Next project: a remote-controlled horseshoe lifebuoy. Lifeguard stations, harbours and fire brigades want to reach a swimmer without sending another person in. One operator drops it in the water, drives it by radio to someone up to 500 m out, and brings them back lying in its opening. Plan on 500 a year.

It has to stow in 1.2 x 0.9 x 0.3 m and weigh no more than 17 kg without the hand controller. The opening must be 330 mm clear for at least 500 mm from its open end. We want 4 m/s empty and 1.5 m/s towing 150 kg of people afloat, out and back on one charge. Drive power is 2.4 kW in total at 22 V. The stations already own 25.2 V, 4 A chargers, and charging overnight mustn't mean opening the buoy, but crews also want to swap batteries on the jetty. The operator has to see ahead, talk to the casualty and light them up at night. If the radio link drops, it comes home by itself. The casualty must be able to stop it.

It's still a lifebuoy, so it holds up 14.5 kg of iron in fresh water, wherever people grab it, and keeps 100 N of lift with every hollow flooded. IP67, salt water, and it may go from a 60 °C jetty into 15 °C sea. Fingers stay out of anything that turns, to ISO 13857. Somebody will snatch it up by one carrying handle with 280 N, and lean 200 N on whatever is mounted at the nose. We have turning, milling, sheet metal, welding and an electronics bench in house, and regular suppliers for castings, forgings, extrusions, rubber, every sort of plastic moulding, composites, plating and circuit boards.

**Design reasoning**

**What the rescue asks**

- Trip: 500 m / 4 m/s + 500 m / 1.5 m/s = 458 s, or 7.6 minutes under power.
- Tow: I assume 0.15 m² of drag area for two people. ½ x 1000 x 0.15 x 1.5² = 169 N.
- Current: 2,400 W / 22 V = 109 A.
- Support: 14.5 kg x 9.81 = 142 N, leaving out the iron's own buoyancy.
- Cold plunge: 101 kPa x (1 - 288/333) = 13.6 kPa of suction in a sealed hollow.

**Float and drives**

1. **One thruster at the end of each leg.** They stand 530 mm apart and steer by their difference in thrust, so there is no rudder. The alternative is one propeller on the centreline. At the same diameter and the full 2.4 kW it gives about 2^(2/3) = 1.6 times one thruster's push, against 2 times from the pair. To match them it needs 153 mm instead of 108 mm, in a guard about 185 mm across, right where the casualty lies.

2. **A one-piece rotomoulded HDPE hull, 4.5 mm thick.** Two thermoformed shells would leave about 3.3 m of seam to keep tight. Rotomoulding has no seam, suits 500 a year and takes 41 threaded inserts and two button bushes in the wall. These are blind except for the bushes, which the buttons seal.

3. **Foam and three bays.** About 21 litres of closed-cell foam fill the hull except for a bay in the bow and one in each leg. Rubber bungs seal the cable conduits between them.

4. **One battery in each leg.** A single pack in the bow would hold 36 cells, about 161 x 154 x 83 mm, and wouldn't pass the 112 mm opening there. It would also need 55 A leads down the whole of each leg. The charger's 25.2 V means six cells in series. Three in parallel at 4 Ah give 12 Ah, and 12 Ah / 55 A = 13 minutes. A pack loses 55² x 14 milliohm = 42 W, which thermal pads lead through its aluminium top to the aluminium lid.

**Propeller drive**

5. **Direct drive in a wetted pod.** A propeller needs about 2 N m at 4,500 rpm. The motor gives 0.038 N m/A x 55 A = 2.1 N m, and 3 N m at 80 A, so no reducer is needed. About 1,200 W goes in and 2 N m x 471 rad/s = 940 W reaches the shaft. The other 260 W would be trapped behind foam if the motor sat inside the leg; here most of it goes through the aluminium housing into the water.

6. **Thrust goes into the rear bearing.** I estimate 190 N per propeller at rest and 130 N at 2 m/s. A 6000 bearing, with a static rating near 2 kN, takes it both ways. The front 6900 floats on a wave washer. In torsion the 316 shaft is weakest at its 3 mm pin hole: 3,000 N mm / 65.6 mm³ = 46 MPa, against about 118 MPa in shear at yield. Fatigue at the hole's edge has still to be worked out.

7. **Seals.** Two lip seals with grease between them close the shaft. O-rings close both ends of the motor housing. Flat foam gaskets seal the hull joints, and the insert heads stop them at 1.6 mm from 2.5 mm, so screw torque can't crush them.

8. **Guard and outlet grating in PA6-GF30.** Thirty intake slots, about 7 mm wide, give some 250 cm² for a 100 cm² duct. The blades stay 20 mm from them. The outlet rings leave 7.5 mm gaps round a closed centre, but block about 31% of the duct.

**Handles and bow**

9. **Handle and lid.** The handle is a 23 x 4 mm strap of 316. A hand spreads 280 N over its 66 mm flat, between screws 118 mm apart: 140 N x 42.5 mm / 61.3 mm³ = 97 MPa, against a yield of about 205 MPa. At 3 mm it would see about 170 MPa. The 6 mm lid bends 0.17 mm, and its gasket has 1 mm of squeeze.

10. **Nose bracket.** The loudhailer sits on a 316 channel with four screws. 200 N acts 25 mm ahead of the front pair, so the rear pair, 36 mm behind, holds 139 N.

11. **Electronics under one bow cover.** Camera, charging socket and power button sit on it. The radio, satellite receiver and two boards hang below on an aluminium tray. The autopilot steers home if the link fails. Pressing either deck button stops both motors. A membrane vent lets the bow bay breathe.

**Bought parts**

Motors, 100 A speed controllers, cells and protection modules, camera, radio, satellite receiver, hand controller, walkie-talkie, bearings, seals, fasteners and rope. The torches and the loudhailer have their own cells, so they need no holes in the hull.

**Cables**

All run inside. Each pack feeds the controller in its own leg through two 5 mm leads. Supply and signal cables run forward through the conduits. Spare loops let a thruster or the cover be drawn out and unplugged.

**Making**

- Injection moulding: guards, gratings, propellers, battery tubs, pack cases and torch clips. Two of most per buoy pay for tools; every deep wall needs draft.
- Turning: bulkheads, motor housings, tail cones, shafts and the vent ring, for concentric seats.
- Laser cutting: lids, pack tops, tray and cell strips stay flat; handles and nose bracket are also bent.
- Milling from sheet: the bow cover, a flat disc.
- Die cutting: gaskets, pads and foam dams.

**Assembly and service**

1. Mould the hull round its inserts and cut the openings.
2. Set dams, conduits and button tubes, then pour the foam.
3. Fit bungs and battery tubs.
4. Build each thruster as a pod and screw it to the leg. Add propeller, then guard.
5. Fit buttons, vent, bow cover, torches, loudhailer and rope.
6. Drop in the packs, hook each lid under its hood and drive two screws.

A pack comes out by its tape after those two screws. Six screws free a guard, one nut the propeller, six more the pod.

**Check against the brief**

- 500 a year: met by the rotomould, at two hulls a working day. Lathe hours for 4,500 turned pieces have still to be worked out.
- Stowed size: met, about 1,055 x 785 x 266 mm over rope and camera dome.
- Mass: not shown yet, as the estimate leaves only 8% as drawn. The budget is 15.6 kg; a tally of pieces comes nearer 15.3 kg. To be weighed. The float still to be added aft must keep within the 1.4 kg left, which has to be checked once its volume is known.
- Opening: met, 372 mm at the narrowest over the first 500 mm.
- 4 m/s empty: to be tested.
- 1.5 m/s with 150 kg: to be tested; 260 N is estimated at 2 m/s against 169 N, to which the buoy's own drag must be added.
- Out and back on a charge: to be tested with those speeds; full power lasts 13 minutes against 7.6.
- 2.4 kW at 22 V: met as a rating, 2 x 55 A x 22 V = 2,420 W. The packs are 21.6 V nominal and sag 0.8 V at 55 A, so they give somewhat less as they empty.
- Overnight charge: met, 24 Ah / 4 A = 6 h plus the final taper, though the drop in the charging diodes leaves the packs slightly short of full.
- Battery swap: met, two screws a side.
- Seeing ahead: met by the camera, whose level line of sight passes 10 mm above the loudhailer. Lighting: met, if the torches are switched on before launch. How far they show a casualty through the smoked dome has to be tested.
- Talking: met one way only, with the walkie-talkie that comes with each buoy; whether the casualty must be heard too is for the buyer to say.
- Casualty stop: met, as the autopilot stops both motors at either button alone. They stand 454 mm apart, so nobody with only one hand free could press both. A stray knock stops the motors too; to be tested.
- 500 m radio reach and return home: to be tested, as the antennas sit close to the water.
- 14.5 kg of iron: **missed at the rear hand slots**, which carry only about 85 N before the stern goes down, and at the carrying handles, which lie further aft still. From the rear rope eyes to the front slots it holds 142 N, on estimate. The legs need more float aft, above the resting waterline so that the propellers stay under. Its volume has to be worked out for a grip at the handles, and costs mass and drag. Whether the nose holds 142 N has still to be worked out; float aft doesn't help there.
- 100 N flooded: about 150 N estimated, to be tested.
- IP67 and cold plunge: to be tested. The leg bays have no vent; suction pulls their covers onto the gaskets.
- Hot jetty: not shown. Without cooling, cells at 60 °C gain 42 W x 458 s / (1.2 kg x 1,000 J/kg K) = 16 °C on a trip. Many are rated to only 60 °C, so the chosen cell's limit must be checked before release.
- Fingers: met at the intake slots and at the outlet from the age of 14. **Missed for children** from 3, for whom gaps of 6 to 8 mm need 40 mm of distance; both grids must narrow to 6 mm. A plate closes the grating's centre. The gaps between the rings narrow to 7.5 mm, as past 8 mm ISO 13857 asks for 80 mm of distance instead of 20. They end 20 mm behind the shaft's tip, the nearest turning part. With a duct 18 mm shorter that would be 2 mm, and 13 mm to the nearest blade edge. What the longer duct and the closer grating cost in thrust has to be tested.
- 280 N on a handle: handle and lid met on calculation, with 97 MPa in the 4 mm strap against 205 MPa; 3 mm would leave a thin margin. The tub's plastic hood and its M3 inserts carry half the load and must be tested.
- 200 N at the nose: bracket met, with 170 N x 8 mm / 17 mm³ = 80 MPa beside each front screw against 205 MPa. The loudhailer's own lug sees 400 N at its front screws and must be tested.

Other weak spots: the propellers lie only about 9 mm under water at rest and may draw air in waves; if trials show that, they must sit lower. The buoy drives deck up only, and nothing rights it. That stays open: it needs ballast that turns it over, or the buyer's word that crews can set it down deck up. In salt water, stainless screws in wetted aluminium rely on jointing compound alone; anodising isn't in the model yet and must be specified.

The model that follows still lacks the float aft and the 6 mm grids, and can't be released without them. Its list of pieces also leaves out the operator's walkie-talkie, which must be ordered with each buoy.

design.py (build123d, millimetres) builds the pieces and their assembly, and ends with product, the parts list, where each made piece names the folder of its shop programs. Its other words: bodies: what moves as one, the first standing still; joins: how the copies of a body hold; joints: a tree, each at 0 in the pose drawn; cables: drawn only; order: each copy with the way it comes from, and how far; show: about six seconds of the product at work; beside: lies by the product; in_place: wound, tied or threaded where it sits; yearly: how many are made in a year; spec: the ratings, loads, sizes and flows of such a product; drives: what moves each axis; balances: it walks, flies, swims or balances. Part 1 of 3:

FILE: design.py
import functools
import math

from build123d import *


# Layout: the bow points to +y, the outlets lie at y = OUTLET; heights in the hull count from its parting plane.
AXIS_X = 265
PARTING_Z, AXIS_DROP = 115, 15  # the legs droop at their ends, so that the thrusters stay under water

# Hull
HULL_WALL, BOSS_WALL, CORNER_FILL = 4.5, 4.9, 1.5  # the melt builds up over each insert, and fills the inside of each edge, so far
LEG_END, LEG_FLAT_D = 229, 126
# Rows from the centreline to the leg end: inner edge x, y; outer edge x, y; deck height, keel depth;
# crest from the inner edge, flat width of the crest; fullness of the inner and of the outer side; squareness of the bilges; height of the widest line.
HULL_ROWS = [
    (0, 687, 0, 1000, 72, 63, 115, 98, 0.5, -0.15, 0, 0),
    (35, 684, 75, 989, 72, 63, 112, 88, 0.5, -0.15, 0, 0),
    (70, 675, 149, 950, 72, 64, 104, 64, 0.48, -0.18, 0, 0),
    (105, 658, 220, 883, 73, 69, 92, 34, 0.44, -0.22, 0.1, 0),
    (136, 636, 281, 793, 74, 82, 78, 12, 0.38, -0.28, 0.3, 0),
    (162, 605, 319, 700, 74, 101, 68, 2, 0.3, -0.3, 0.7, 0),
    (179, 562, 340, 605, 74, 116, 66, 0, 0.22, -0.3, 1, 0),
    (186, 502, 351, 516, 74, 123, 70, 0, 0.16, -0.2, 1, 0),
    (188, 430, 352, 432, 74, 124, 76, 0, 0.12, -0.06, 1, 0),
    (192, 358, 346, 358, 73, 123, 73, 0, 0.12, 0.04, 1, -1),
    (196, 291, 338, 291, 67, 112, 69, 0, 0.12, 0.06, 0.9, -6),
    (197, 226, 333, 226, 68 - AXIS_DROP, 68 + AXIS_DROP, 68, 0, 0, 0, 0, -AXIS_DROP)]
# Arm channel: y, x and z of its floor, radius of its hollow.
CHANNEL_ROWS = [(560, 144, 56, 142), (620, 143, 53, 141), (680, 146, 51, 135), (740, 152, 49, 123), (800, 152, 45, 111),
                (860, 148, 38, 98), (920, 135, 28, 107), (980, 106, 16, 150), (1040, 66, 3, 220)]
HAND_SLOTS = [((231, 807), 7.5, (271, 714), 9), ((301.5, 608), 8.5, (306.5, 526.5), 13.5)]  # centre and radius of each end
SLOT_SIDE_RADIUS, SLOT_DRAFT = 240, 7
# Steps that thin the grips: x, y, turn, width, length, corner, height, draft, root radius.
GRIP_STEPS = [(288, 765, 25, 64, 90, 8, 16, 24, 4), (336, 576, 4, 64, 98, 8, 10, 20, 5)]
KEEL_STEPS = [(284, 774, 25, 64, 108, 8, 16, 14, 4), (336, 574, 4, 70, 106, 12, 10, 12, 5)]
EYE_D, EYE_WEB, EYE_RECESS_D, EYE_RECESS_OUT = 14, 14, 63, 19.5
EYES = [(0, 976, 90), (193, 874, 40), (310, 642, 11)]  # x, y, outward direction
COVER_Y, COVER_SEAT, COVER_D, COVER_THICK, COVER_PCD, COVER_OPENING = 845, 70, 142, 8, 130, 112
RIDER_AT, RIDER_SEAT, PANEL_HOLE = (227, 829), 25, 16
RIDER_THREAD = 12
TRIM = 8  # afloat it lies so far bow up; camera, searchlights and loud-hailer dip as much
VENT_Y, VENT_SEAT, VENT_D, VENT_PCD, VENT_OPENING = 722, 47, 42, 36, 14
TORCH_X, TORCH_Y, TORCH_LENGTH = 127.5, 847, 112
CLIP_Y, CLIP_SEAT, CLIP_SCREW_PITCH = 897, 28, 24
BRACKET_Y, BRACKET_SEAT = 963, 44
BRACKET_SCREWS = [(x, y) for y in (-18, 18) for x in (-16, 16)]  # the front pair stands on posts beside the rope eye
HATCH_Y, HATCH_SEAT, HATCH_RECESS, HATCH_RAMPS = 362, 46, (-108, 113), (50, 15)  # rear and front end of the seat, and the draft of each
PLINTH, PLINTH_REAR, PLINTH_DRAFT = (112, 150, 7), -113, 15
HATCH_OPENING = (86, 168.5, 15)  # width, length, corner radius
LID_SCREWS = [(-26, -93), (26, -93)]
TUB_SCREWS = [(side * 38, end * 91) for side in (-1, 1) for end in (-1, 1)]
# Moulded-in inserts by thread: diameters of head, neck and foot, depth under the seat.
INSERT_SIZES, INSERT_BLEND = {3: (7, 4.5, 6, 7), 4: (9, 6, 8, 9), 5: (10, 7, 9.5, 11), RIDER_THREAD: (17, 14, 16, 7)}, 2
LEG_OPENING, BULKHEAD_PCD = 80, 100
OPENING_DEPTH = 18
FREE_FORM_ACCURACY = 0.03

# Seals as cut and as fitted. The heads of the inserts and the bosses of the tub take the screws' force, and set the sponge's squeeze.
FACE_CORD, FACE_GROOVE_WIDTH, FACE_GROOVE_DEPTH = 1, 1.25, 0.8  # O-rings under flanges
GASKET, GASKET_FITTED = 2.5, 1.6
SPONGE, SPONGE_FITTED = 3, 2
CLEARANCE_HOLE = {2.5: 2.9, 3: 3.4, 4: 4.5, 5: 5.5}  # ISO 273, medium
THREAD_PITCH = {2.5: 0.45, 3: 0.5, 4: 0.7, 5: 0.8, 6: 1, 8: 1.25}  # ISO 261, coarse
COUNTERSINK = 2.24  # head diameter of ISO 10642, in thread diameters

# Thruster: z runs along the shaft, from the outlet toward the bow.
OUTLET = -18  # so far aft that the gaps of the grating end 20 mm from the shaft's tip
DUCT_D, DUCT_END, DUCT_DRAFT, GUARD_WALL = 119.6, 62, 0.6, 3.5
CONE_D, CONE_END, COLLAR_D, COLLAR_BORE, COLLAR_END, COLLAR_BLEND = 133.4, 207, 139.4, 132, 232, 10
GUARD_SLOTS, GUARD_SLIDES, SLOT_WIDTH, SLOT_FROM, SLOT_TO = 30, 4, 6, 64, 189
GUARD_SCREWS, GUARD_SCREW_Z = 6, 220.5
VANES, VANE_LENGTH, VANE_THICK, NOTCH_WIDTH = 4, 12, 3.6, 4
VANE_RINGS, VANE_RING_THICK = (7.8, 17.3, 26.8, 36.3, 45.8), 2
PROP_D, PROP_PITCH, BLADES = 108, 85, 3
HUB_D, HUB_FROM, HUB_TO, HUB_BORE, PIN_D, PIN_LENGTH, PIN_Z = 17.6, 24, 52, 8, 3, 16, 49.5
BLADE_Z = 36
HUB_TAPER = 0.6
BLADE_ROWS = [(5.6, 5, 7), (12, 10.5, 5.6), (20, 16, 4.4), (30, 21.5, 3.4), (42, 26, 2.6), (56, 28, 1.8)]  # radius, half width, thickness
BULKHEAD_D, BULKHEAD_THICK, SPIGOT_LENGTH, SPIGOT_PLAY = 131.6, 13, 8, 0.08
BULKHEAD_FRONT = LEG_END - GASKET_FITTED
BULKHEAD_BACK = BULKHEAD_FRONT - BULKHEAD_THICK
SPIGOT_END = BULKHEAD_BACK - SPIGOT_LENGTH
POCKET_WIDTH, POCKET_ARC, POCKET_DEPTH = 17, 26, 8
POD_D, BAND_D, POD_END, BAND_END, BAND_RAMP, POD_SCREW_Z = 60, 62, 143, 152, 2.5, 147.5
FLANGE_D, FLANGE_THICK, FLANGE_PCD = 80, 6, 70
STATOR_D, STATOR_BORE, ROTOR_D, STACK_FROM, STACK_TO, WINDING_HEAD = 56, 34, 33, 163, 201, 4
TAIL_BORE, TAIL_FRONT, TAIL_ROOM, TAIL_FLOOR = 54, 158, 36, 125.5
LAND_D, LAND_END, LAND_RAMP = 55.5, 150, 2.5  # the bore is wider under the band screws, so that the O-ring passes clear of their holes
TAIL_TIP, TAIL_TIP_D, TAIL_ROUND, TAIL_SHOULDER, TAIL_SHOULDER_D, TAIL_ROOT_D = 91, 29, 17, 106, 50, 58
RIBS, RIB_FIRST, RIB_PITCH, RIB_GAP, RIB_ROOT_D = 9, 101, 3.2, 1.5, 43
O_RING_CORD, GROOVE_WIDTH, GROOVE_DEPTH, GROOVE_LAND = 2, 2.8, 1.6, 2
JOURNAL_D, ROTOR_SEAT_D, SHAFT_D, SEAL_TRACK_D, NECK_D, PROP_SEAT_D, PROP_THREAD = 10, 12, 14, 9.96, 9.85, 7.9, 6
SHAFT_END, THREAD_END, TRACK_FROM = 14, 25, 82
BEARING_FIT, KNURL_FIT, BUNG_FIT, DAM_HOLE_FIT = 0.006, 0.1, 1.8, 0.4  # interference on the diameter
HOUSING_PLAY = 0.01  # H7: the outer rings slide
ROTOR_PLAY = 0.03  # the rotor slides on, and retaining compound fills the gap
FRONT_BEARING, REAR_BEARING, REAR_BEARING_Z = (10, 22, 6), (10, 26, 8), 114  # 6900 and 6000
WAVE_WASHER, WAVE_FITTED = (16, 21.7, 0.25, 2), 1.5  # bore, outside, strip, free height
# Circlips DIN 471 and DIN 472: diameter of the groove, thickness, and how far ring and lugs reach outward from it.
SHAFT_CLIP, BORE_CLIP, CIRCLIP_PLAY = (9.6, 1, 1.8, 3.3), (27.2, 1.2, -2.8, -4.5), 0.1
FRONT_BEARING_Z, REAR_SHOULDER = SPIGOT_END + 0.5, REAR_BEARING_Z + REAR_BEARING[2]
SHAFT_TIP = FRONT_BEARING_Z + FRONT_BEARING[2]
TRACK_TO, BORE_GROOVE_END = REAR_BEARING_Z - SHAFT_CLIP[1] - CIRCLIP_PLAY, REAR_SHOULDER + BORE_CLIP[1] + CIRCLIP_PLAY
RELIEF_WIDTH, RELIEF_DEPTH = 2.5, 0.8
FLANGE_TAP, EAR_TAP, RIM_TAP, BAND_TAP = 9.5, 8, 12, 6.5  # depths of the tapped holes
WASHER, THRUST_WASHER = (6.4, 18, 1.6), (HUB_BORE, 16, 2)  # ISO 7093 and DIN 1440
PROP_SHOULDER = HUB_TO + THRUST_WASHER[2]
SEAL, SEAL_Z = (10, 22, 7), 96  # DIN 3760
GLAND_THREAD, GLAND_MOUTH, GLAND_PCD, GLAND_ANGLES = 8, 9.5, 38, (40, 90, 140)
GALLERY_WIDTH, GALLERY_DEPTH = 11, 12
ESC_SIZE, ESC_OFFSET, ESC_SCREW_PITCH, ESC_EAR = (50, 34, 20), -11, 60, 3

# Battery hatch: x and y count from the middle of the hatch.
LID_WIDTH, LID_REAR, LID_CORNER, LID_FRONT, LID_THICK = 103, -103, -92, 95, 6
TONGUE_X, TONGUE_WIDTH, TONGUE_LENGTH, LINTEL = 18, 20, 6, 4  # the tongues' windows keep clear of the tub's front screws
HOOD_FRONT, HOOD_GAP = 109, 1
HOOD_WALL = 3
HANDLE_LENGTH, HANDLE_WIDTH, HANDLE_CORNER, HANDLE_PITCH = 140, 23, 9, 118
PRESS_NUT_D = 7
HANDLE_THICK, HANDLE_FOOT, HANDLE_ANGLE, HANDLE_BEND, HANDLE_ARCH, FINGER_ROOM = 4, 17, 80, 4, 9, 32
TUB_INSIDE, TUB_WALL, TUB_FLANGE, TUB_FLOOR, TUB_DRAFT = (78, 162, 12), 2.5, 4.5, -32.5, 1
TUB_SEAT = HATCH_SEAT + GASKET_FITTED
TUB_RIM = TUB_SEAT + TUB_FLANGE
LID_Z = TUB_RIM + SPONGE_FITTED
PACK_WALL, PACK_PLAY, PACK_LIP, GLUE_LINE = 2, 0.6, 1.2, 0.15
PACK_SIZE = (TUB_INSIDE[0] - 2 * PACK_PLAY, TUB_INSIDE[1] - 2 * PACK_PLAY, TUB_INSIDE[2] - PACK_PLAY)
PACK_BOTTOM, PACK_RIM = TUB_FLOOR + SPONGE_FITTED, TUB_RIM - PACK_WALL
CELL_D, CELL_LENGTH, CELL_PITCH, PARALLEL, SERIES, CELLS_Y = 21.3, 70.2, 22.6, 3, 6, 8.5  # 21700 cells
HOLDER_LEDGE, HOLDER_HEIGHT, STRIP_THICK, STRIP_WIDTH = 1.2, 9, 0.3, 9
# Gap pads lead the cells' heat to the pack's aluminium top, and from there to the lid, which the spray cools.
CELL_PAD, CELL_PAD_FITTED, LID_PAD, LID_PAD_Y = (11, 125, 2), 1.6, (60, 64, 2.5), 18
BURST_AT, BURST_D, BURST_PATCH = (-15, -67), 8, (16, 0.3)
CELL_TOP = PACK_RIM - CELL_PAD_FITTED - STRIP_THICK
CELL_BOTTOM = CELL_TOP - CELL_LENGTH
PLUG_Y, PLUG_WINDOW, SOCKET_WINDOW = -67.5, (30, 8, 2), (35, 13, 3)
PAD_SIZE = (24, 100, 8)
TAPE_X, TAPE_WIDTH, TAPE_THICK, TAPE_STUCK, TAPE_FREE = 20, 14, 0.3, 70, 60

# Bow: x and y of the cover's fittings count from its middle.
COVER_Z = COVER_SEAT + GASKET_FITTED
COVER_TOP = COVER_Z + COVER_THICK
CAMERA_Y, CAMERA_D, CAMERA_PCD, DOME_D, CAMERA_FLANGE, CAMERA_DRUM = 19, 83, 77, 70, 5, 24
PORT_AT, POWER_AT = (-24, -36), (24, -36)
PANEL_DEPTH, PANEL_PLAY, RIDER_DEPTH, CAMERA_HOLLOW, CAMERA_O_RING, CAMERA_TAP = 24, 0.2, 8, 4, 66, 6.5
RADIO_SIZE, RADIO_Y, RADIO_HOLE_PITCH, RADIO_TAP, RECEIVER_SIZE, RECEIVER_Y = (34, 52, 13), 8, (24, 40), 8, 22, -38
TRAY_D, TRAY_THICK, TRAY_POST, TRAY_POST_PCD, TRAY_NOTCH = 108, 2, 35, 52, (-13, 49)
GROMMET_BORE, GROMMET_SEAT, GROMMET_D, GROMMET_LIP = 12, 16, 19, 1.5
BOARD_SIZE, BOARD_THICK, BOARD_HOLE_PITCH, BOARD_HOLE, BOARD_POST = (76, 60, 3), 1.6, (68, 52), 3.2, 30
TRAY_Z = COVER_Z - TRAY_POST - TRAY_THICK
PILOT_Z = TRAY_Z - BOARD_POST - BOARD_THICK
POWER_Z = PILOT_Z - BOARD_POST - BOARD_THICK
VENT_FLANGE, VENT_COLLAR_D, VENT_BORE = 3, 30, 24
VENT_HEIGHT, VENT_FLOOR, VENT_THREAD = 16, 9, 12  # M12 x 1.5 membrane vent
TORCH_D, TORCH_HEAD_D, TORCH_Z = 25, 29, 58
CLIP_LENGTH, CLIP_WIDTH, CLIP_WALL, CLIP_FOOT, CLIP_MOUTH, CLIP_GRIP = 36, 19, 3, GASKET_FITTED + 4, 22, 0.08
BUFFER_D, BUFFER_LENGTH, CLIP_RAIL_GAP = 10, 13.5, 0.15
MODULE_REAR, MODULE_HOOD, MODULE_FRONT, MODULE_WIDTH, MODULE_HOOD_WIDTH = 920, 973, 1015, 62, 72
MODULE_BEVEL, MODULE_KEY_AT, MODULE_BULGE = 7, (8, 15), 160
HOOD_CHEEK, HOOD_NOSE, CHEVRON = 7, 10, (22, 25)
MODULE_Z, MODULE_HEIGHT = 90, 28
BRACKET_WIDTH, BRACKET_LENGTH, BRACKET_HEIGHT, BRACKET_THICK, BRACKET_CORNER = 50, 62, 15, 2, 3
BRACKET_Z, LUG_AT, LUG_PITCH = BRACKET_SEAT + GASKET_FITTED, (0, 13, 9.5), 20

# Reserve buoyancy and the cable ways through it, on the starboard side.
DAM_X, DAM_THICK, DAM_FIT, POUR_AT, POUR_D = 80, 10, 1.015, (800, 15), 24
BAY_FLOOR, CORE_PLAY, CORE_DRAFT = -64, 0.25, 1
CONDUIT_FROM, CONDUIT_RISE = (AXIS_X, HATCH_Y + HATCH_OPENING[1] / 2 - 3, -48), 5  # its mouth under the tub, and its slope
CONDUIT_PATH, CONDUIT_BEND, CONDUIT_D, CONDUIT_BORE = [(0, 0), (0, 70), (-110, 315), (-195, 315)], 60, 21, 18
BUNG_LENGTH, BUNG_HOLES = 12, {5: -3.5, 3: 3.5}  # height of each cable in the conduit, by its diameter
LEAD_TUBE_D, LEAD_TUBE_BORE, LEAD_TUBE_Z, LEAD_TUBE_BEND = 10, 7, -8, 18

# Rope
ROPE_D, ROPE_LAY, ROPE_OFF = 10, 48, 42  # diameter, length of one twist, distance from the eyes
ROPE_TAIL = [(386, 279), (381, 336), (374, 405), (362, 474), (363, 527), (365, 581)]
ROPE_SIDE = [(329, 734), (306, 802), (272, 850)]
ROPE_BOW = [(165, 958), (120, 998), (72, 1015)]

REMOTE_WIDTH, REMOTE_LENGTH, REMOTE_HEIGHT, REMOTE_WELL, SCREEN_Y = 243, 173, 40, 2, 53
STICK_AT, ANTENNA_X, ANTENNA_LENGTH, REMOTE_KEY_PITCH, REMOTE_KEY_Y = (68.5, 134), 71, 188, 26, 122
REMOTE_GRIP, ANTENNA_HINGE, SEAM = (10, 116), 24, 0.8

# Sockets at the edges of the boards: x, y and the way they face
BOARD_SOCKETS = {name: (*{0: (BOARD_SIZE[0] / 2, at), 180: (-BOARD_SIZE[0] / 2, at), 90: (at, BOARD_SIZE[1] / 2), 270: (at, -BOARD_SIZE[1] / 2)}[facing], facing)
                 for name, facing, at in (("port pack", 180, 0), ("starboard pack", 0, 0), ("charging port", 270, -20), ("power button", 270, 20),
                                          ("radio supply", 90, -18), ("board link", 90, 14), ("radio data", 90, -7), ("satellite receiver", 270, 0),
                                          ("port speed controller", 180, -10), ("starboard speed controller", 0, -10),
                                          ("port button", 180, 8), ("starboard button", 0, 8))}


def ring_of(count, diameter, start=0):
    """Points spaced evenly on a circle."""
    turns = [math.radians(start + 360 * k / count) for k in range(count)]
    return [(diameter / 2 * math.cos(t), diameter / 2 * math.sin(t)) for t in turns]


def turned(profile):
    """A solid of revolution about z from (radius, z) corners; a third value rounds its corner."""
    with BuildPart() as part:
        with BuildSketch(Plane.XZ) as side:
            Polygon(*(corner[:2] for corner in profile), align=None)
            for r, z, blend in (corner for corner in profile if len(corner) == 3):
                fillet(side.vertices().sort_by_distance((r, z))[0], blend)
        revolve(axis=Axis.Z)
    return part.part


def drafted(width, length, corner, z0, z1, draft):
    """A block with round corners that has these sizes at z0, and narrows toward z1."""
    with BuildPart() as part:
        with BuildSketch(Plane.XY.offset(z0) if z1 > z0 else Plane((0, 0, z0), (1, 0, 0), (0, 0, -1))):
            if width == length == 2 * corner:
                Circle(corner)
            else:
                RectangleRounded(width, length, corner)
        extrude(amount=abs(z1 - z0), taper=draft)
    return part.part


def grown(size, by):
    """Width, length and corner radius of an outline that lies so far outside another."""
    return size[0] + 2 * by, size[1] + 2 * by, size[2] + by


def slope(angle):
    return math.tan(math.radians(angle))


def skinned(rings, tolerance=0.1):
    """A smooth solid through rings of points, with flat ends."""
    skin = Face.make_surface_from_array_of_points([[*ring, ring[0]] for ring in rings], tol=tolerance, min_deg=3)
    return Solid(Shell([skin, *(Face(Wire([edge])) for edge in skin.edges() if (edge @ 0 - edge @ 1).length < 0.001)]))


def moved_in(grid, inset, first, last):
    """Rings of points moved along the normals of their surface; first and last are its directions at the ends."""
    ways = lambda i, k: first if i == 0 else last if i == len(grid) - 1 else grid[i + 1][k] - grid[i - 1][k]
    return [[point + ways(i, k).cross(ring[(k + 1) % len(ring)] - ring[k - 1]).normalized() * inset for k, point in enumerate(ring)]
            for i, ring in enumerate(grid)]


def finer(rows, before=None):
    """The rows with one more between each two, on a smooth curve."""
    beyond = lambda three: [3 * a - 3 * b + c for a, b, c in zip(*three)]
    wide = [before or beyond(rows[:3]), *rows, beyond(rows[:-4:-1])]
    return [row for a, b, c, d in zip(wide, wide[1:], wide[2:], wide[3:])
            for row in (b, [(9 * (q + r) - p - s) / 16 for p, q, r, s in zip(a, b, c, d)])] + [rows[-1]]


def sleeve(bore, diameter, z0, z1):
    return turned([(bore / 2, z0), (diameter / 2, z0), (diameter / 2, z1), (bore / 2, z1)])


def face_groove(r, way=1):
    """Corners of the groove for an O-ring where a shank meets its flange at z = 0, from the shank outward."""
    return [(r, way * FACE_GROOVE_DEPTH), (r + FACE_GROOVE_WIDTH, way * FACE_GROOVE_DEPTH), (r + FACE_GROOVE_WIDTH, 0)]


def free_form(solid):
    """Gives the free-form faces of a moulding or a rope their modelling accuracy."""
    for face in solid.faces().filter_by(GeomType.BSPLINE):
        for item in (face, *face.edges(), *face.vertices()):
            item.wrapped.TShape().Tolerance(max(item.wrapped.TShape().Tolerance(), FREE_FORM_ACCURACY))
    return solid


# ---------------------------------------------------------------- hull
COVER_SCREWS = ring_of(6, COVER_PCD, 90)
VENT_SCREWS = ring_of(3, VENT_PCD, 90)
BULKHEAD_SCREWS = ring_of(6, BULKHEAD_PCD, 90)
SIDES, FLIP = (-1, 1), Rot(180, 0, 0)  # of each pair the port copy comes first
LEG_AXES = [Pos(side * AXIS_X, 0, -AXIS_DROP) * Rot(-90, 0, 0) for side in SIDES]
CLIP_SEATS = [Pos(side * TORCH_X, CLIP_Y, CLIP_SEAT) * Rot(-TRIM, 0, 0) for side in SIDES]
# Places of the inserts in the deck, by thread, and of those in the ends of the legs.
INSERTS = {
    3: [*(Pos(side * AXIS_X + x, HATCH_Y + y, HATCH_SEAT) for side in SIDES for x, y in TUB_SCREWS), *(Pos(x, VENT_Y + y, VENT_SEAT) for x, y in VENT_SCREWS)],
    4: [*(Pos(x, COVER_Y + y, COVER_SEAT) for x, y in COVER_SCREWS), *(seat * Pos(0, end * CLIP_SCREW_PITCH / 2) for seat in CLIP_SEATS for end in SIDES),
        *(Pos(x, BRACKET_Y + y, EYE_WEB if y > 0 else BRACKET_SEAT) for x, y in BRACKET_SCREWS)],
    5: [Pos(side * AXIS_X + x, HATCH_Y + y, HATCH_SEAT) for side in SIDES for x, y in LID_SCREWS],
    RIDER_THREAD: [Pos(side * RIDER_AT[0], RIDER_AT[1], RIDER_SEAT) for side in SIDES]}
LEG_INSERTS = [axis * Pos(x, y, LEG_END) * FLIP for axis in LEG_AXES for x, y in BULKHEAD_SCREWS]


def hull_section(row, count=60):
    """Points round one section, from the keel over the outer side to the deck and back."""
    xi, yi, xo, yo, deck, keel, crest, flat, full_in, full_out, bilge, widest = row
    across, points = Vector(xo - xi, yo - yi), []
    for k in range(count):
        turn = 2 * math.pi * k / count
        u = across.length * (1 + math.sin(turn)) / 2
        c, full = ((crest - u) / crest, full_in) if u < crest else (max(u - crest - flat, 0) / (across.length - crest - flat), full_out)
        height, square = (-keel, bilge) if math.cos(turn) > 0 else (deck, 0)
        rise = math.sqrt(max(1 - c * c, 0)) * (1 + (1 - square) * full * c * c + square * (c * c / 2 + 3 * c ** 4 / 8))
        points.append(Vector(xi, yi, widest + rise * (height - widest)) + across.normalized() * u)
    return points


def hull_stations():
    rows = HULL_ROWS
    for _ in range(2):
        rows = finer(rows, (-rows[1][0], rows[1][1], -rows[1][2], *rows[1][3:]))
    return rows


def hull_loft(inset):
    """The plain starboard half of the float, inset from its skin."""
    return skinned(moved_in([hull_section(row) for row in hull_stations()], inset, Vector(1, 0), Vector(0, -1)))


def leg_end(inset):
    """What is taken off the leg to leave the thruster's seat, with a bevel that enters the guard's collar."""
    end, flat, run = LEG_END + inset, LEG_FLAT_D / 2 - inset * slope(22.5), 45
    return LEG_AXES[1] * Rot(0, 0, 45) * turned([(0, LEG_END - 10), (flat + run, LEG_END - 10), (flat + run, end + run), (flat, end, 3.5), (0, end)])


def recess(width, length, corner, floor, draft, root, inset, blended=True):
    """A hollow in the deck with these sizes at its floor, or with inset the free side of its wall."""
    top, bevel = 120, 45 + draft / 2
    grow = inset / math.cos(math.radians(draft)) + (top - floor) * slope(draft)
    rise = 2 * (root + inset) * (slope(90 - bevel) - slope(45 - bevel / 2)) * math.cos(math.radians(bevel)) * (not inset and not blended)
    with BuildPart() as part:
        add(drafted(width + 2 * grow, length + 2 * grow, corner + grow, top, floor - inset + rise, draft))
        bottom = part.faces().sort_by(Axis.Z)[0]
        if rise:
            extrude(bottom, amount=rise, taper=bevel)
        else:
            fillet(bottom.edges(), root + inset)
    return part.part


def hand_slot(ends, inset):
    """The opening for a hand: two round ends between two arcs, flaring toward deck and keel."""
    front, front_r, rear, rear_r = ends
    front, rear, reach = Vector(front), Vector(rear), 120
    grow = inset + reach * slope(SLOT_DRAFT)
    way, span = (rear - front).normalized(), (rear - front).length
    along = ((SLOT_SIDE_RADIUS - front_r) ** 2 - (SLOT_SIDE_RADIUS - rear_r) ** 2 + span ** 2) / (2 * span)
    sides = []
    for out in (Vector(-way.Y, way.X), Vector(way.Y, -way.X)):
        centre = front + way * along - out * math.sqrt((SLOT_SIDE_RADIUS - front_r) ** 2 - along ** 2)
        sides.append([centre + toward.normalized() * (SLOT_SIDE_RADIUS + grow) for toward in (front - centre, out, rear - centre)])
    with BuildPart() as slot:
        with BuildSketch(Plane.XY.offset(-reach)):
            with BuildLine():
                ThreePointArc(*sides[1])
                ThreePointArc(sides[1][2], rear + way * (rear_r + grow), sides[0][2])
                ThreePointArc(*sides[0][::-1])
                ThreePointArc(sides[0][0], front - way * (front_r + grow), sides[1][0])
            make_face()
        extrude(amount=reach, taper=SLOT_DRAFT)
        mirror(about=Plane.XY)
    return slot.part


def creases(solid, angle, above=-PARTING_Z):
    """The edges of a half hull that bend by more than this angle, off its two ends."""
    sides = {}
    for face in solid.faces():
        for edge in face.edges():
            sides.setdefault(edge, []).append(face)
    return [edge for edge, faces in sides.items()
            if len(faces) == 2 and min(edge @ 0.5 - Vector(0, LEG_END, above)) > 0.01
            and faces[0].normal_at(edge @ 0.5).get_angle(faces[1].normal_at(edge @ 0.5)) > angle]


def both_faces(place, *sizes):
    """A hollow in the deck and its plainer twin in the underside."""
    return [place * Rot(flip, 0, 0) * recess(*sizes, blended=not flip) for flip in (0, 180)]


def hatch_recess(inset):
    """The seat of a battery hatch, right across the leg between two ramps."""
    floor, depth = HATCH_SEAT - inset, 40
    feet = [HATCH_Y + y + way * inset * slope(45 - draft / 2) for way, y, draft in zip(SIDES, HATCH_RECESS, HATCH_RAMPS)]
    with BuildPart() as part:
        with BuildSketch(Plane.YZ.offset(AXIS_X)) as side:
            Polygon((feet[0], floor), (feet[1], floor), (feet[1] + depth * slope(HATCH_RAMPS[1]), floor + depth),
                    (feet[0] - depth * slope(HATCH_RAMPS[0]), floor + depth), align=None)
            fillet(side.vertices().group_by(Axis.Y)[0], 3 + inset)
        extrude(amount=100, both=True)
    return part.part


def hatch_plinth(inset):
    """Carries the rear corners of the hatch, where the leg falls away under them."""
    size = grown(PLINTH, -inset * slope(45 - PLINTH_DRAFT / 2))
    return Pos(AXIS_X, HATCH_Y + PLINTH_REAR + PLINTH[1] / 2) * drafted(*size, HATCH_SEAT - inset, 8, -PLINTH_DRAFT)


def bulb(neck, foot, depth, blend):
    """A body that hangs under a seat, from the radius of its neck to that of its rounded foot."""
    return turned([(0, 0), (0, -depth), (foot - 0.8 * blend, -depth), (foot - 0.28 * blend, 0.28 * blend - depth), (foot, 0.8 * blend - depth), (neck, 0)])


def insert_body(thread):
    """What the plastic grips of an insert: it widens toward its foot so that it can't pull out, and is knurled so that it can't turn."""
    _, neck, foot, depth = INSERT_SIZES[thread]
    return bulb(neck / 2, foot / 2, depth, INSERT_BLEND)


def insert_boss(thread):
    """The wall as it builds up over an insert."""
    _, neck, foot, depth = INSERT_SIZES[thread]
    return bulb((neck + foot) / 4 + BOSS_WALL, foot / 2 + BOSS_WALL, depth + BOSS_WALL, INSERT_BLEND + BOSS_WALL)


@functools.cache
def half_hull(inset):
    """The starboard half with its channel, slots, eyes, seats and inserts: the skin, or with inset the room inside."""
    grips = [[hand_slot(ends, inset), *(Pos(x, y) * Rot(0, 0, turn) * Rot(flip, 0, 0) * recess(*sizes, inset, not flip)
                                        for flip, (x, y, turn, *sizes) in zip((0, 180), steps))] for ends, *steps in zip(HAND_SLOTS, GRIP_STEPS, KEEL_STEPS)]
    dish = (EYE_RECESS_D, EYE_RECESS_D, EYE_RECESS_D / 2, EYE_WEB, 10, 3, inset)
    r, web = EYE_D / 2 + inset, EYE_WEB - inset
    mouth = [(r + 0.6, web - 1.6), (r + 2.4, web + 2.4), (0, web + 2.4)]
    hole = turned([*((x, -z) for x, z in mouth[::-1]), (r, 0), *mouth])
    eyes = [both_faces(Pos(x, y) * Rot(0, 0, turn) * Pos(EYE_RECESS_OUT, 0), *dish) for x, y, turn in EYES]
    holes = [Pos(x, y) * Rot(0, 0, 180) * hole for x, y, _ in EYES]
    rider = Pos(*RIDER_AT) * Rot(0, 0, 33) * Pos(9, -16) * recess(42, 56, 11, RIDER_SEAT, 12, 3.5, inset)
    vent = Pos(0, VENT_Y) * Rot(0, 0, 180) * recess(VENT_D + 5, VENT_D + 5, (VENT_D + 5) / 2, VENT_SEAT, 5, 2, inset)
    cover = Pos(0, COVER_Y) * Rot(0, 0, 180) * recess(COVER_D + 3, COVER_D + 3, (COVER_D + 3) / 2, COVER_SEAT, 60, 2, inset)
    clip = CLIP_SEATS[1] * recess(CLIP_WIDTH + 5, CLIP_LENGTH + 8, 5, 0, 15, 2, inset)
    bracket = Pos(0, BRACKET_Y) * recess(BRACKET_WIDTH + 2, BRACKET_LENGTH + 6, 5, BRACKET_SEAT, 6, 2, inset)
    hoops = [[Vector(x + u, y, z + r + v) for u, v in ring_of(36, 2 * r, 90)] for y, x, z, r in finer(CHANNEL_ROWS)]
    channel = skinned(moved_in(hoops, 1.1 * inset, Vector(0, 1), Vector(0, 1)))
    runner = Solid.make_box(400, 800, 20, Plane((-10, LEG_END, inset - PARTING_Z - 20)))  # a flat to stand on
    half = hull_loft(inset)
    for hollows, blend in ((grips[0] + eyes[1] + [rider], 3.5), (grips[1] + eyes[2], 4), ([hatch_recess(inset)], 6), ([vent], 4), (eyes[0], 0)):
        half = max(half.cut(*hollows).solids(), key=lambda solid: len(solid.faces()))
        if blend and not inset:
            half = half.fillet(blend, creases(half, 5, above=0))
    if inset:
        half = half.chamfer(CORNER_FILL, None, creases(half, 16))
    inserts = [place * (insert_boss if inset else insert_body)(thread) for thread, places in (*INSERTS.items(), (5, LEG_INSERTS))
               for place in places if place.position.X > -1]
    half = half.fuse(hatch_plinth(inset))
    for hollows in ([channel, cover, clip, bracket, runner, leg_end(inset), *holes], inserts):
        half = max(half.cut(*hollows).solids(), key=lambda solid: len(solid.faces()))
    return half


def both_halves(faces):
    """One solid from the faces of the starboard half and their mirror images."""
    faces = [face for face in faces if face.geom_type != GeomType.PLANE or max(abs(corner.X) for corner in face.vertices()) > 0.01 or abs(face.normal_at().X) < 0.5]
    return Solid(Shell(faces + [face.mirror(Plane.YZ) for face in faces]))


def make_hull():
    """Float, rotomoulded round its blind inserts; only the openings are cut through its wall."""
    with BuildPart() as openings:
        with BuildSketch(Plane.XY.offset(COVER_SEAT + 1)):
            with Locations((0, COVER_Y)):
                Circle(COVER_OPENING / 2)
        with BuildSketch(Plane.XY.offset(VENT_SEAT + 1)):
            with Locations((0, VENT_Y)):
                Circle(VENT_OPENING / 2)
        with BuildSketch(Plane.XY.offset(RIDER_SEAT + 1)):
            with Locations(RIDER_AT):
                Circle(LEAD_TUBE_D / 2)
        with BuildSketch(Plane.XY.offset(HATCH_SEAT + 1)):
            with Locations((AXIS_X, HATCH_Y)):
                RectangleRounded(*HATCH_OPENING)
        extrude(amount=-OPENING_DEPTH - 1)
        with BuildSketch(Plane(LEG_AXES[1]).offset(LEG_END - 1)):
            Circle(LEG_OPENING / 2)
        extrude(amount=HULL_WALL + 2)
    skin, room, cuts = half_hull(0), half_hull(HULL_WALL), openings.solids()
    walls = [face for solid in (skin, room) for face in solid.shell().cut(*cuts).faces()]
    sides = Compound([face for cut in cuts for face in cut.faces()])
    rims = sides.cut(room).cut(*sides.cut(skin).faces()).faces()
    return free_form(both_halves(walls + list(rims)))


# ---------------------------------------------------------------- thruster
FLANGE_SCREWS = ring_of(4, FLANGE_PCD, 45)
GLANDS = [ring_of(1, GLAND_PCD, angle)[0] for angle in GLAND_ANGLES]
ESC_SCREWS = [(side * ESC_SCREW_PITCH / 2, ESC_OFFSET) for side in (-1, 1)]


def radial(count, diameter, z):
    """Places round the shaft whose z axes point outward."""
    return [Rot(0, 0, 360 * k / count) * Pos(diameter / 2, 0, z) * Rot(0, 90, 0) for k in range(count)]


def duct_radius(z):
    return DUCT_D / 2 + z * slope(DUCT_DRAFT)


def cone_radius(z):
    return duct_radius(DUCT_END) + (CONE_D / 2 - duct_radius(DUCT_END)) * (z - DUCT_END) / (CONE_END - DUCT_END)


def guard_form(inset, collar):
    """Duct, cone and collar as a full solid."""
    rear, front = ((cone_radius(z) - inset, z) for z in (DUCT_END, CONE_END))
    with BuildPart() as form:
        add(turned([(0, OUTLET), (duct_radius(OUTLET) - inset, OUTLET), rear, (0, DUCT_END)]))
        add(turned([(0, DUCT_END), rear, front, (0, CONE_END)]).transform_geometry(Matrix()))
        add(turned([(0, CONE_END), front, *collar, (0, COLLAR_END)]))
    return form.part


def guard_outside():
    return guard_form(0, [(COLLAR_D / 2, BULKHEAD_BACK - 0.5, COLLAR_BLEND), (COLLAR_D / 2, COLLAR_END - 3, COLLAR_BLEND), (COLLAR_D / 2 - 1, COLLAR_END)])


def guard_inside():
    mouth = COLLAR_BORE / 2 + (COLLAR_END - 1 - BULKHEAD_BACK) * slope(DUCT_DRAFT)
    return guard_form(GUARD_WALL, [(COLLAR_BORE / 2 - 1.2, BULKHEAD_BACK), (COLLAR_BORE / 2, BULKHEAD_BACK), (mouth, COLLAR_END - 1), (mouth + 0.6, COLLAR_END)])


def guard_slots(slide, width=SLOT_WIDTH):
    """The intake slots that the slide at this angle forms, drawn along +x."""
    turns, slots = [(270 + 360 * k / GUARD_SLOTS - slide) % 360 - 180 for k in range(GUARD_SLOTS)], []
    for turn in (math.radians(turn) for turn in turns if abs(turn) < 180 / GUARD_SLIDES):
        ends = [Vector(math.cos(turn), math.sin(turn)) * (cone_radius(z) - GUARD_WALL / 2) + Vector(0, 0, z) for z in (SLOT_FROM, SLOT_TO)]
        with BuildPart() as slot:
            with BuildSketch(Plane((ends[0] + ends[1]) / 2 + Vector(8, 0, 0), (0, ends[1].Y - ends[0].Y, SLOT_TO - SLOT_FROM), (-1, 0, 0))):
                SlotOverall(SLOT_TO - SLOT_FROM, width * math.cos(turn) + 1)
            extrude(amount=18, taper=1)
        slots.append(slot.part)
    return slots


def guard_notches():
    """Notches in the outlet's rim for the tabs of the vanes."""
    notch = Pos(DUCT_D / 2, 0, OUTLET) * drafted(14, NOTCH_WIDTH + 0.3, 0.5, -1, VANE_LENGTH, DUCT_DRAFT)
    return [Rot(0, 0, 360 * k / VANES) * notch for k in range(VANES)]


def make_guard():
    slots = [Rot(0, 0, slide) * slot for slide in range(0, 360, 360 // GUARD_SLIDES) for slot in guard_slots(slide)]
    with BuildPart() as guard:
        add(guard_outside())
        add(guard_inside(), mode=Mode.SUBTRACT)
        add(slots + guard_notches(), mode=Mode.SUBTRACT)
        with Locations(*radial(GUARD_SCREWS, COLLAR_D, GUARD_SCREW_Z)):
            Hole(CLEARANCE_HOLE[5] / 2, 6)
    return free_form(guard.part)


def make_outlet_vanes():
    """Finger guard and flow straightener."""
    lean, rim = VANE_LENGTH * slope(1.2), duct_radius(OUTLET + VANE_LENGTH) - GUARD_WALL - 0.05
    plate = VANE_LENGTH - VANE_RING_THICK  # closes the centre
    with BuildPart() as vanes:
        with BuildSketch(Plane.XZ):
            for middle in (*VANE_RINGS, rim - VANE_RING_THICK / 2):
                a, b = middle - VANE_RING_THICK / 2, middle + VANE_RING_THICK / 2
                Polygon((a + lean, 0), (b - lean, 0), (b, VANE_LENGTH), (a, VANE_LENGTH), align=None)
            Polygon((0, plate), (VANE_RINGS[0], plate), (VANE_RINGS[0], VANE_LENGTH), (0, VANE_LENGTH), align=None)
        revolve(axis=Axis.Z)
        with PolarLocations(0, VANES // 2, 0, 180):
            add(drafted(DUCT_D - 1, VANE_THICK, 0.5, VANE_LENGTH, 0, 3))
    return vanes.part


def screw_height(x, y):
    """Height of the blade's middle surface."""
    return BLADE_Z + PROP_PITCH * math.atan2(y, x) / (2 * math.pi)


def blade_face(x, half, thick, side):
    """Points along the front (1) or rear (-1) face of a blade section."""
    return [Vector(x, half * s / 4, screw_height(x, half * s / 4) + side * thick * (1 - 0.6 * (s / 4) ** 2) / 2) for s in range(-4, 5)]


def blade_shadow():
    """The room behind one blade, along the shaft."""
    sections = []
    for x, half, _ in BLADE_ROWS:
        top = blade_face(x, half + 0.5, 0, 0)
        feet = [Vector(x, p.Y * 1.15, HUB_FROM - 5) for p in (top[-1], top[0])]
        sections.append(Wire([Edge.make_spline(top, parameters=list(range(9))), *Wire.make_polygon([top[-1], *feet, top[0]], close=False).edges()]))
    return Solid.make_loft(sections)


def propeller_body():
    """Blades and hub; behind each blade the hub's draft runs the other way."""
    sections = []
    for row in BLADE_ROWS:
        front, rear = blade_face(*row, 1), blade_face(*row, -1)[::-1]
        sections.append(Wire([Edge.make_spline(front, parameters=list(range(9))), Edge.make_line(front[-1], rear[0]),
                              Edge.make_spline(rear, parameters=list(range(9))), Edge.make_line(rear[-1], front[0])]))
    hub, flare = (Rot(0, 0, 180) * turned([(0, HUB_FROM), (HUB_D / 2 + step, HUB_FROM), (HUB_D / 2 + step + taper, HUB_TO), (0, HUB_TO)])
                  for step, taper in ((0, -HUB_TAPER), (0.2, HUB_TAPER)))
    pad = flare & blade_shadow()
    with BuildPart() as propeller:
        with PolarLocations(0, BLADES):
            add(Solid.make_loft(sections))
        Cylinder(PROP_D / 2, 2 * HUB_TO, rotation=(0, 0, 180), mode=Mode.INTERSECT)
        add(hub)
        with PolarLocations(0, BLADES):
            add(pad)
        with BuildSketch(Plane.YZ) as pin_seat:
            side = [(PIN_D / 2 + 0.08, PIN_Z - PIN_D / 2), (PIN_D / 2 + 0.17, HUB_TO + 1)]
            Polygon(*side, *((-y, z) for y, z in side[::-1]), align=None)
            fillet(pin_seat.vertices().group_by(Axis.Y)[0], PIN_D / 2)
        extrude(amount=HUB_D / 2 + 2, both=True, mode=Mode.SUBTRACT)
    return propeller.part


def make_propeller_right():
    with BuildPart() as propeller:
        add(propeller_body())
        Cylinder(HUB_BORE / 2, 3 * HUB_TO, mode=Mode.SUBTRACT)
    return propeller.part


def make_propeller_left():
    with BuildPart() as propeller:
        add(make_propeller_right())
        mirror(about=Plane.XZ, mode=Mode.REPLACE)
    return propeller.part


def o_ring_groove(bore, z):
    """Corners of an O-ring groove in a spigot that starts at z."""
    r, root = (bore - SPIGOT_PLAY) / 2, bore / 2 - GROOVE_DEPTH
    return [(r, z), (root, z), (root, z + GROOVE_WIDTH), (r, z + GROOVE_WIDTH)]


def make_bulkhead():
    """Closes the leg, cools the speed controller, and centres pod and guard. In its gallery the phase leads run round to their glands."""
    spigot, rim, seat = (STATOR_D - SPIGOT_PLAY) / 2, BULKHEAD_D / 2, (FRONT_BEARING[1] + HOUSING_PLAY) / 2
    with BuildPart() as bulkhead:
        with BuildSketch(Plane.XZ):
            Polygon((0, SHAFT_TIP + WAVE_FITTED), (seat, SHAFT_TIP + WAVE_FITTED), (seat, SPIGOT_END + 0.5), (seat + 0.5, SPIGOT_END),
                    (spigot - 0.5, SPIGOT_END), (spigot, SPIGOT_END + 1), *o_ring_groove(STATOR_D, SPIGOT_END + GROOVE_LAND), (spigot, BULKHEAD_BACK),
                    (rim - 0.5, BULKHEAD_BACK), (rim, BULKHEAD_BACK + 0.5), (rim, BULKHEAD_FRONT - 0.5), (rim - 0.5, BULKHEAD_FRONT), (0, BULKHEAD_FRONT), align=None)
            with Locations((GLAND_PCD / 2, SPIGOT_END)):
                Rectangle(GALLERY_WIDTH, 2 * GALLERY_DEPTH, mode=Mode.SUBTRACT)
        revolve(axis=Axis.Z)
        with BuildSketch(Plane.XY.offset(BULKHEAD_BACK)):
            for x, y in BULKHEAD_SCREWS:
                SlotArc(Edge.make_three_point_arc(*(Vector(x, y).rotate(Axis.Z, turn * POCKET_ARC / 2) for turn in (-1, 0, 1))), POCKET_WIDTH)
        extrude(amount=POCKET_DEPTH, mode=Mode.SUBTRACT)
        with Locations(*((x, y, BULKHEAD_FRONT) for x, y in BULKHEAD_SCREWS)):
            Hole(CLEARANCE_HOLE[5] / 2, BULKHEAD_THICK)
        with Locations(*(Pos(x, y, SPIGOT_END + GALLERY_DEPTH) * FLIP for x, y in GLANDS)):
            CounterSinkHole(GLAND_THREAD / 2, GLAND_MOUTH / 2, BULKHEAD_THICK, 90)
        with Locations(*((x, y, BULKHEAD_FRONT) for x, y in ESC_SCREWS)):
            Hole(3 / 2, EAR_TAP)
        with Locations(*(Pos(x, y, BULKHEAD_BACK) * Rot(180, 0, 0) for x, y in FLANGE_SCREWS)):
            Hole(4 / 2, FLANGE_TAP)
        with Locations(*radial(GUARD_SCREWS, BULKHEAD_D, GUARD_SCREW_Z)):
            Hole(5 / 2, RIM_TAP)
    return bulkhead.part


def make_motor_housing():
    flange, bore, rear = BULKHEAD_BACK - FLANGE_THICK, STATOR_D / 2, TAIL_BORE / 2
    with BuildPart() as housing:
        with BuildSketch(Plane.XZ):
            Polygon((LAND_D / 2 + 0.5, POD_END), (BAND_D / 2 - 0.5, POD_END), (BAND_D / 2, POD_END + 0.5), (BAND_D / 2, BAND_END), (POD_D / 2, BAND_END + BAND_RAMP),
                    (POD_D / 2, flange), (FLANGE_D / 2 - 0.5, flange), (FLANGE_D / 2, flange + 0.5), (FLANGE_D / 2, BULKHEAD_BACK - 0.5),
                    (FLANGE_D / 2 - 0.5, BULKHEAD_BACK), (bore + 0.5, BULKHEAD_BACK), (bore, BULKHEAD_BACK - 1), (bore, STACK_FROM), (rear, STACK_FROM),
                    (rear, LAND_END + LAND_RAMP), (LAND_D / 2, LAND_END), (LAND_D / 2, POD_END + 1), align=None)
        revolve(axis=Axis.Z)
        with Locations(*((x, y, BULKHEAD_BACK) for x, y in FLANGE_SCREWS)):
            Hole(CLEARANCE_HOLE[4] / 2, FLANGE_THICK)
        with Locations(*radial(4, BAND_D, POD_SCREW_Z)):
            CounterSinkHole(CLEARANCE_HOLE[3] / 2, 3 * COUNTERSINK / 2, 6, 90)
    return housing.part


def make_tail_cone():
    """Holds the rear bearing between a shoulder and a circlip, so that it takes the thrust both ahead and astern."""
    spigot, seat, seal = (TAIL_BORE - SPIGOT_PLAY) / 2, (REAR_BEARING[1] + HOUSING_PLAY) / 2, SEAL[1] / 2
    land, clip, passage = (LAND_D - SPIGOT_PLAY) / 2, BORE_CLIP[0] / 2, JOURNAL_D / 2 + 0.5
    with BuildPart() as tail:
        with BuildSketch(Plane.XZ):
            with BuildLine():
                Polyline((TAIL_SHOULDER_D / 2, TAIL_SHOULDER), (TAIL_ROOT_D / 2, POD_END), (land, POD_END), (land, LAND_END - 0.3), (spigot, LAND_END + 0.5),
                         *o_ring_groove(TAIL_BORE, TAIL_FRONT - GROOVE_LAND - GROOVE_WIDTH), (spigot, TAIL_FRONT - 1), (spigot - 0.5, TAIL_FRONT),
                         (TAIL_ROOM / 2 + 0.5, TAIL_FRONT), (TAIL_ROOM / 2, TAIL_FRONT - 0.5), (TAIL_ROOM / 2, TAIL_FLOOR), (seat + 0.5, TAIL_FLOOR),
                         (seat, TAIL_FLOOR - 0.5), (seat, BORE_GROOVE_END), (clip, BORE_GROOVE_END), (clip, REAR_SHOULDER), (seat, REAR_SHOULDER),
                         (seat, REAR_BEARING_Z), (seal + 0.5, REAR_BEARING_Z), (seal, REAR_BEARING_Z - 1), (seal, SEAL_Z), (passage, SEAL_Z),
                         (passage, TAIL_TIP), (TAIL_TIP_D / 2, TAIL_TIP))
                RadiusArc((TAIL_TIP_D / 2, TAIL_TIP), (TAIL_SHOULDER_D / 2, TAIL_SHOULDER), -TAIL_ROUND)
            make_face()
            with Locations(*((RIB_ROOT_D / 2, RIB_FIRST + k * RIB_PITCH) for k in range(RIBS))):
                Rectangle(10, RIB_GAP, align=Align.MIN, mode=Mode.SUBTRACT)
        revolve(axis=Axis.Z)
        with Locations(*radial(4, LAND_D, POD_SCREW_Z)):
            Hole(3 / 2, BAND_TAP)
    return tail.part


def make_shaft():
    journal, seat, thread = (JOURNAL_D + BEARING_FIT) / 2, (ROTOR_SEAT_D - ROTOR_PLAY) / 2, PROP_THREAD / 2
    root, relief_end = thread - RELIEF_DEPTH, THREAD_END + RELIEF_WIDTH
    with BuildPart() as shaft:
        with BuildSketch(Plane.XZ):
            Polygon((0, SHAFT_END), (root, SHAFT_END), (thread, SHAFT_END + RELIEF_DEPTH), (thread, THREAD_END), (root, THREAD_END), (root, relief_end),
                    (PROP_SEAT_D / 2 - 0.5, relief_end), (PROP_SEAT_D / 2, relief_end + 1), (PROP_SEAT_D / 2, PROP_SHOULDER),
                    (NECK_D / 2 - 0.25, PROP_SHOULDER), (NECK_D / 2, PROP_SHOULDER + 1), (NECK_D / 2, TRACK_FROM - 1), (SEAL_TRACK_D / 2, TRACK_FROM),
                    (SEAL_TRACK_D / 2, TRACK_TO), (SHAFT_CLIP[0] / 2, TRACK_TO), (SHAFT_CLIP[0] / 2, REAR_BEARING_Z), (journal, REAR_BEARING_Z),
                    (journal, REAR_SHOULDER), (SHAFT_D / 2, REAR_SHOULDER), (SHAFT_D / 2, STACK_FROM), (seat, STACK_FROM), (seat, FRONT_BEARING_Z - 1),
                    (seat - 0.3, FRONT_BEARING_Z), (journal, FRONT_BEARING_Z), (journal, SHAFT_TIP - 0.5), (journal - 0.5, SHAFT_TIP), (0, SHAFT_TIP), align=None)
        revolve(axis=Axis.Z)
        with Locations(*radial(1, JOURNAL_D, PIN_Z)):
            Hole(PIN_D / 2, JOURNAL_D)
    return shaft.part


def make_stator():
    outer, bore = STATOR_D / 2 - 0.03, STATOR_BORE / 2
    return turned([(bore + 1, STACK_FROM - WINDING_HEAD), (outer - 2, STACK_FROM - WINDING_HEAD), (outer - 2, STACK_FROM), (outer, STACK_FROM), (outer, STACK_TO), (outer - 2, STACK_TO),
                   (outer - 2, STACK_TO + WINDING_HEAD), (bore + 1, STACK_TO + WINDING_HEAD), (bore + 1, STACK_TO), (bore, STACK_TO), (bore, STACK_FROM), (bore + 1, STACK_FROM)])


def make_rotor():
    return sleeve(ROTOR_SEAT_D, ROTOR_D, STACK_FROM, STACK_TO)

def make_lip_seal():
    bore, outer, width = SEAL[0] / 2, SEAL[1] / 2, SEAL[2]
    return turned([(bore - 0.2, 1.5), (bore + 0.6, 0.5), (bore + 1.8, 0.5), (bore + 1.8, width - 1.5), (outer - 1.5, width - 1.5), (outer - 1.5, 0),
                   (outer + 0.1, 0), (outer + 0.1, width), (bore + 0.6, width)])


def make_wave_washer():
    """Three waves, at their free height; behind the floating front bearing it preloads both bearings, and carries no thrust."""
    bore, outside, strip, height = WAVE_WASHER
    rims = [Edge.make_spline([Vector(x, y, (height - strip) * math.cos(k * math.pi / 4) / 2 - strip / 2) for k, (x, y) in enumerate(ring_of(24, diameter))],
                             periodic=True, parameters=list(range(25))) for diameter in (bore, outside)]
    with BuildPart() as washer:
        add(Solid.extrude(Face.make_surface_from_curves(*rims), (0, 0, strip)))
    return washer.part


def make_lead_gland():
    with BuildPart() as gland:
        add(turned([(2.1, -6), (GLAND_THREAD / 2, -6), (GLAND_THREAD / 2, 4), (5.2, 4), (5.2, 10), (3.6, 13), (2.1, 13)]))
        with BuildSketch():
            RegularPolygon(5.5, 6, major_radius=False)
            Circle(2.1, mode=Mode.SUBTRACT)
        extrude(amount=3)
    return gland.part


def make_speed_controller():
    with BuildPart() as esc:
        with BuildSketch():
            SlotCenterToCenter(ESC_SCREW_PITCH, 9)
            with GridLocations(ESC_SCREW_PITCH, 0, 2, 1):
                Circle(CLEARANCE_HOLE[3] / 2, mode=Mode.SUBTRACT)
        extrude(amount=ESC_EAR)
        with BuildSketch():
            RectangleRounded(*ESC_SIZE[:2], 4)
        extrude(amount=ESC_SIZE[2])
        chamfer(esc.faces().sort_by(Axis.Z)[-1].edges(), 1.5)
    return esc.part


# ---------------------------------------------------------------- battery hatch and pack
HANDLE_SCREWS = [(0, end * HANDLE_PITCH / 2) for end in (-1, 1)]
CELL_ROWS = [CELLS_Y + (k - (SERIES - 1) / 2) * CELL_PITCH for k in range(SERIES)]
CELLS = [((k - (PARALLEL - 1) / 2) * CELL_PITCH, y) for y in CELL_ROWS for k in range(PARALLEL)]
HANDLE_STRAIGHT = ((FINGER_ROOM - (HANDLE_BEND + HANDLE_THICK + HANDLE_ARCH) * (1 - math.cos(math.radians(HANDLE_ANGLE))))
                   / math.sin(math.radians(HANDLE_ANGLE)))


def hatch_outline(front):
    """The outline that lid and tub share."""
    half = LID_WIDTH / 2
    with BuildSketch() as outline:
        with BuildLine():
            Polyline((half, LID_CORNER), (half, front), (-half, front), (-half, LID_CORNER))
            ThreePointArc((-half, LID_CORNER), (0, LID_REAR), (half, LID_CORNER))
        make_face()
        fillet(outline.vertices(), 3)
    return outline.sketch


def hood_pocket():
    """The hollow under the tub's hood and the windows for the lid's tongues."""
    rear, top = LID_FRONT + HOOD_GAP, LID_Z + LID_THICK
    hollow = Pos(0, (rear + HOOD_FRONT) / 2) * drafted(LID_WIDTH - 2 * HOOD_WALL - 1, HOOD_FRONT - rear - 2 * HOOD_WALL, 1, TUB_SEAT - 1, top + LINTEL, 2)
    return hollow + [Pos(side * TONGUE_X, rear + 2) * drafted(TONGUE_WIDTH + 2.5, 6, 0.8, TUB_SEAT - 1, top, 3) for side in (-1, 1)]


def make_battery_tub():
    """A flanged well for the pack, with a hood that takes the lid's tongues and two bosses that the lid is screwed down on."""
    rear, hole, boss = LID_FRONT + HOOD_GAP, CLEARANCE_HOLE[5], INSERT_SIZES[5][0]
    with BuildPart() as tub:
        extrude(Pos(0, 0, TUB_SEAT) * hatch_outline(HOOD_FRONT + 0.5), amount=TUB_FLANGE, dir=(0, 0, 1), taper=TUB_DRAFT)
        add(drafted(*grown(TUB_INSIDE, TUB_WALL), TUB_RIM, TUB_FLOOR - TUB_WALL, TUB_DRAFT))
        chamfer(tub.faces().sort_by(Axis.Z)[0].edges(), 1.5)
        with Locations((0, (rear + HOOD_FRONT) / 2)):
            add(drafted(LID_WIDTH - 1, HOOD_FRONT - rear, 3, TUB_RIM, LID_Z + LID_THICK + LINTEL + TUB_WALL, 2))
        fillet(tub.faces().sort_by(Axis.Z)[-1].edges(), 2)
        add(drafted(*TUB_INSIDE, TUB_RIM, TUB_FLOOR, TUB_DRAFT), mode=Mode.SUBTRACT)
        add(hood_pocket(), mode=Mode.SUBTRACT)
        with Locations(*LID_SCREWS):
            add(drafted(boss, boss, boss / 2, TUB_RIM, LID_Z, TUB_DRAFT))
            add(drafted(hole, hole, hole / 2, TUB_SEAT, LID_Z, -TUB_DRAFT), mode=Mode.SUBTRACT)
        with BuildSketch(Plane.XY.offset(TUB_FLOOR)):
            with Locations((0, PLUG_Y)):
                RectangleRounded(*SOCKET_WINDOW)
        extrude(amount=-TUB_WALL, mode=Mode.SUBTRACT)
        with Locations(*((x, y, TUB_RIM) for x, y in TUB_SCREWS)):
            CounterSinkHole(CLEARANCE_HOLE[3] / 2, 3 * COUNTERSINK / 2, TUB_FLANGE, 90)
    return tub.part


def hatch_gasket(thickness):
    """A ring round the well, notched for the screws at both ends."""
    with BuildPart() as gasket:
        with BuildSketch():
            RectangleRounded(*grown(TUB_INSIDE, (LID_WIDTH - 1 - TUB_INSIDE[0]) / 2))
            RectangleRounded(*grown(TUB_INSIDE, TUB_WALL + 0.2), mode=Mode.SUBTRACT)
            for screws, thread in ((TUB_SCREWS, 3), (LID_SCREWS, 5)):
                with Locations(*screws):
                    Circle(INSERT_SIZES[thread][0] / 2 + 0.1, mode=Mode.SUBTRACT)
        extrude(amount=thickness)
    return gasket.part


def make_tub_gasket():
    return hatch_gasket(GASKET)


def make_lid_gasket():
    return hatch_gasket(SPONGE)


def make_battery_lid():
    with BuildPart() as lid:
        with BuildSketch():
            add(hatch_outline(LID_FRONT))
            with Locations((-TONGUE_X, LID_FRONT), (TONGUE_X, LID_FRONT)):
                RectangleRounded(TONGUE_WIDTH, 2 * TONGUE_LENGTH, 3)
            with Locations(*LID_SCREWS):
                Circle(CLEARANCE_HOLE[5] / 2, mode=Mode.SUBTRACT)
            with Locations(*HANDLE_SCREWS):
                Circle(PRESS_NUT_D / 2, mode=Mode.SUBTRACT)
        extrude(amount=LID_THICK)
    return lid.part


def make_strap_handle():
    """A bridge with room for four fingers."""
    turn = math.radians(HANDLE_ANGLE)
    up, out = Vector(math.cos(turn), math.sin(turn)), Vector(math.sin(turn), -math.cos(turn))
    knee = Vector(HANDLE_FOOT - HANDLE_LENGTH / 2, HANDLE_THICK + HANDLE_BEND)
    centre = knee + out * (HANDLE_BEND + HANDLE_THICK + HANDLE_ARCH) + up * HANDLE_STRAIGHT
    with BuildPart() as handle:
        with BuildSketch(Plane.YZ):
            with BuildLine():
                for level in (0, HANDLE_THICK):
                    bend = HANDLE_BEND + HANDLE_THICK - level
                    Line((-HANDLE_LENGTH / 2 - 1, level), (knee.X, level))
                    TangentArc((knee.X, level), knee + out * bend, tangent=(1, 0))
                    Line(knee + out * bend, knee + out * bend + up * HANDLE_STRAIGHT)
                    TangentArc(knee + out * bend + up * HANDLE_STRAIGHT, (centre.X, FINGER_ROOM + level), tangent=up)
                    Line((centre.X, FINGER_ROOM + level), (0, FINGER_ROOM + level))
                Line((-HANDLE_LENGTH / 2 - 1, 0), (-HANDLE_LENGTH / 2 - 1, HANDLE_THICK))
                mirror(about=Plane.YZ)
            make_face()
        extrude(amount=HANDLE_WIDTH, both=True)
        with BuildSketch():
            RectangleRounded(HANDLE_WIDTH, HANDLE_LENGTH, HANDLE_CORNER)
            with Locations(*HANDLE_SCREWS):
                Circle(CLEARANCE_HOLE[5] / 2, mode=Mode.SUBTRACT)
        extrude(amount=2 * FINGER_ROOM, mode=Mode.INTERSECT)
    return handle.part
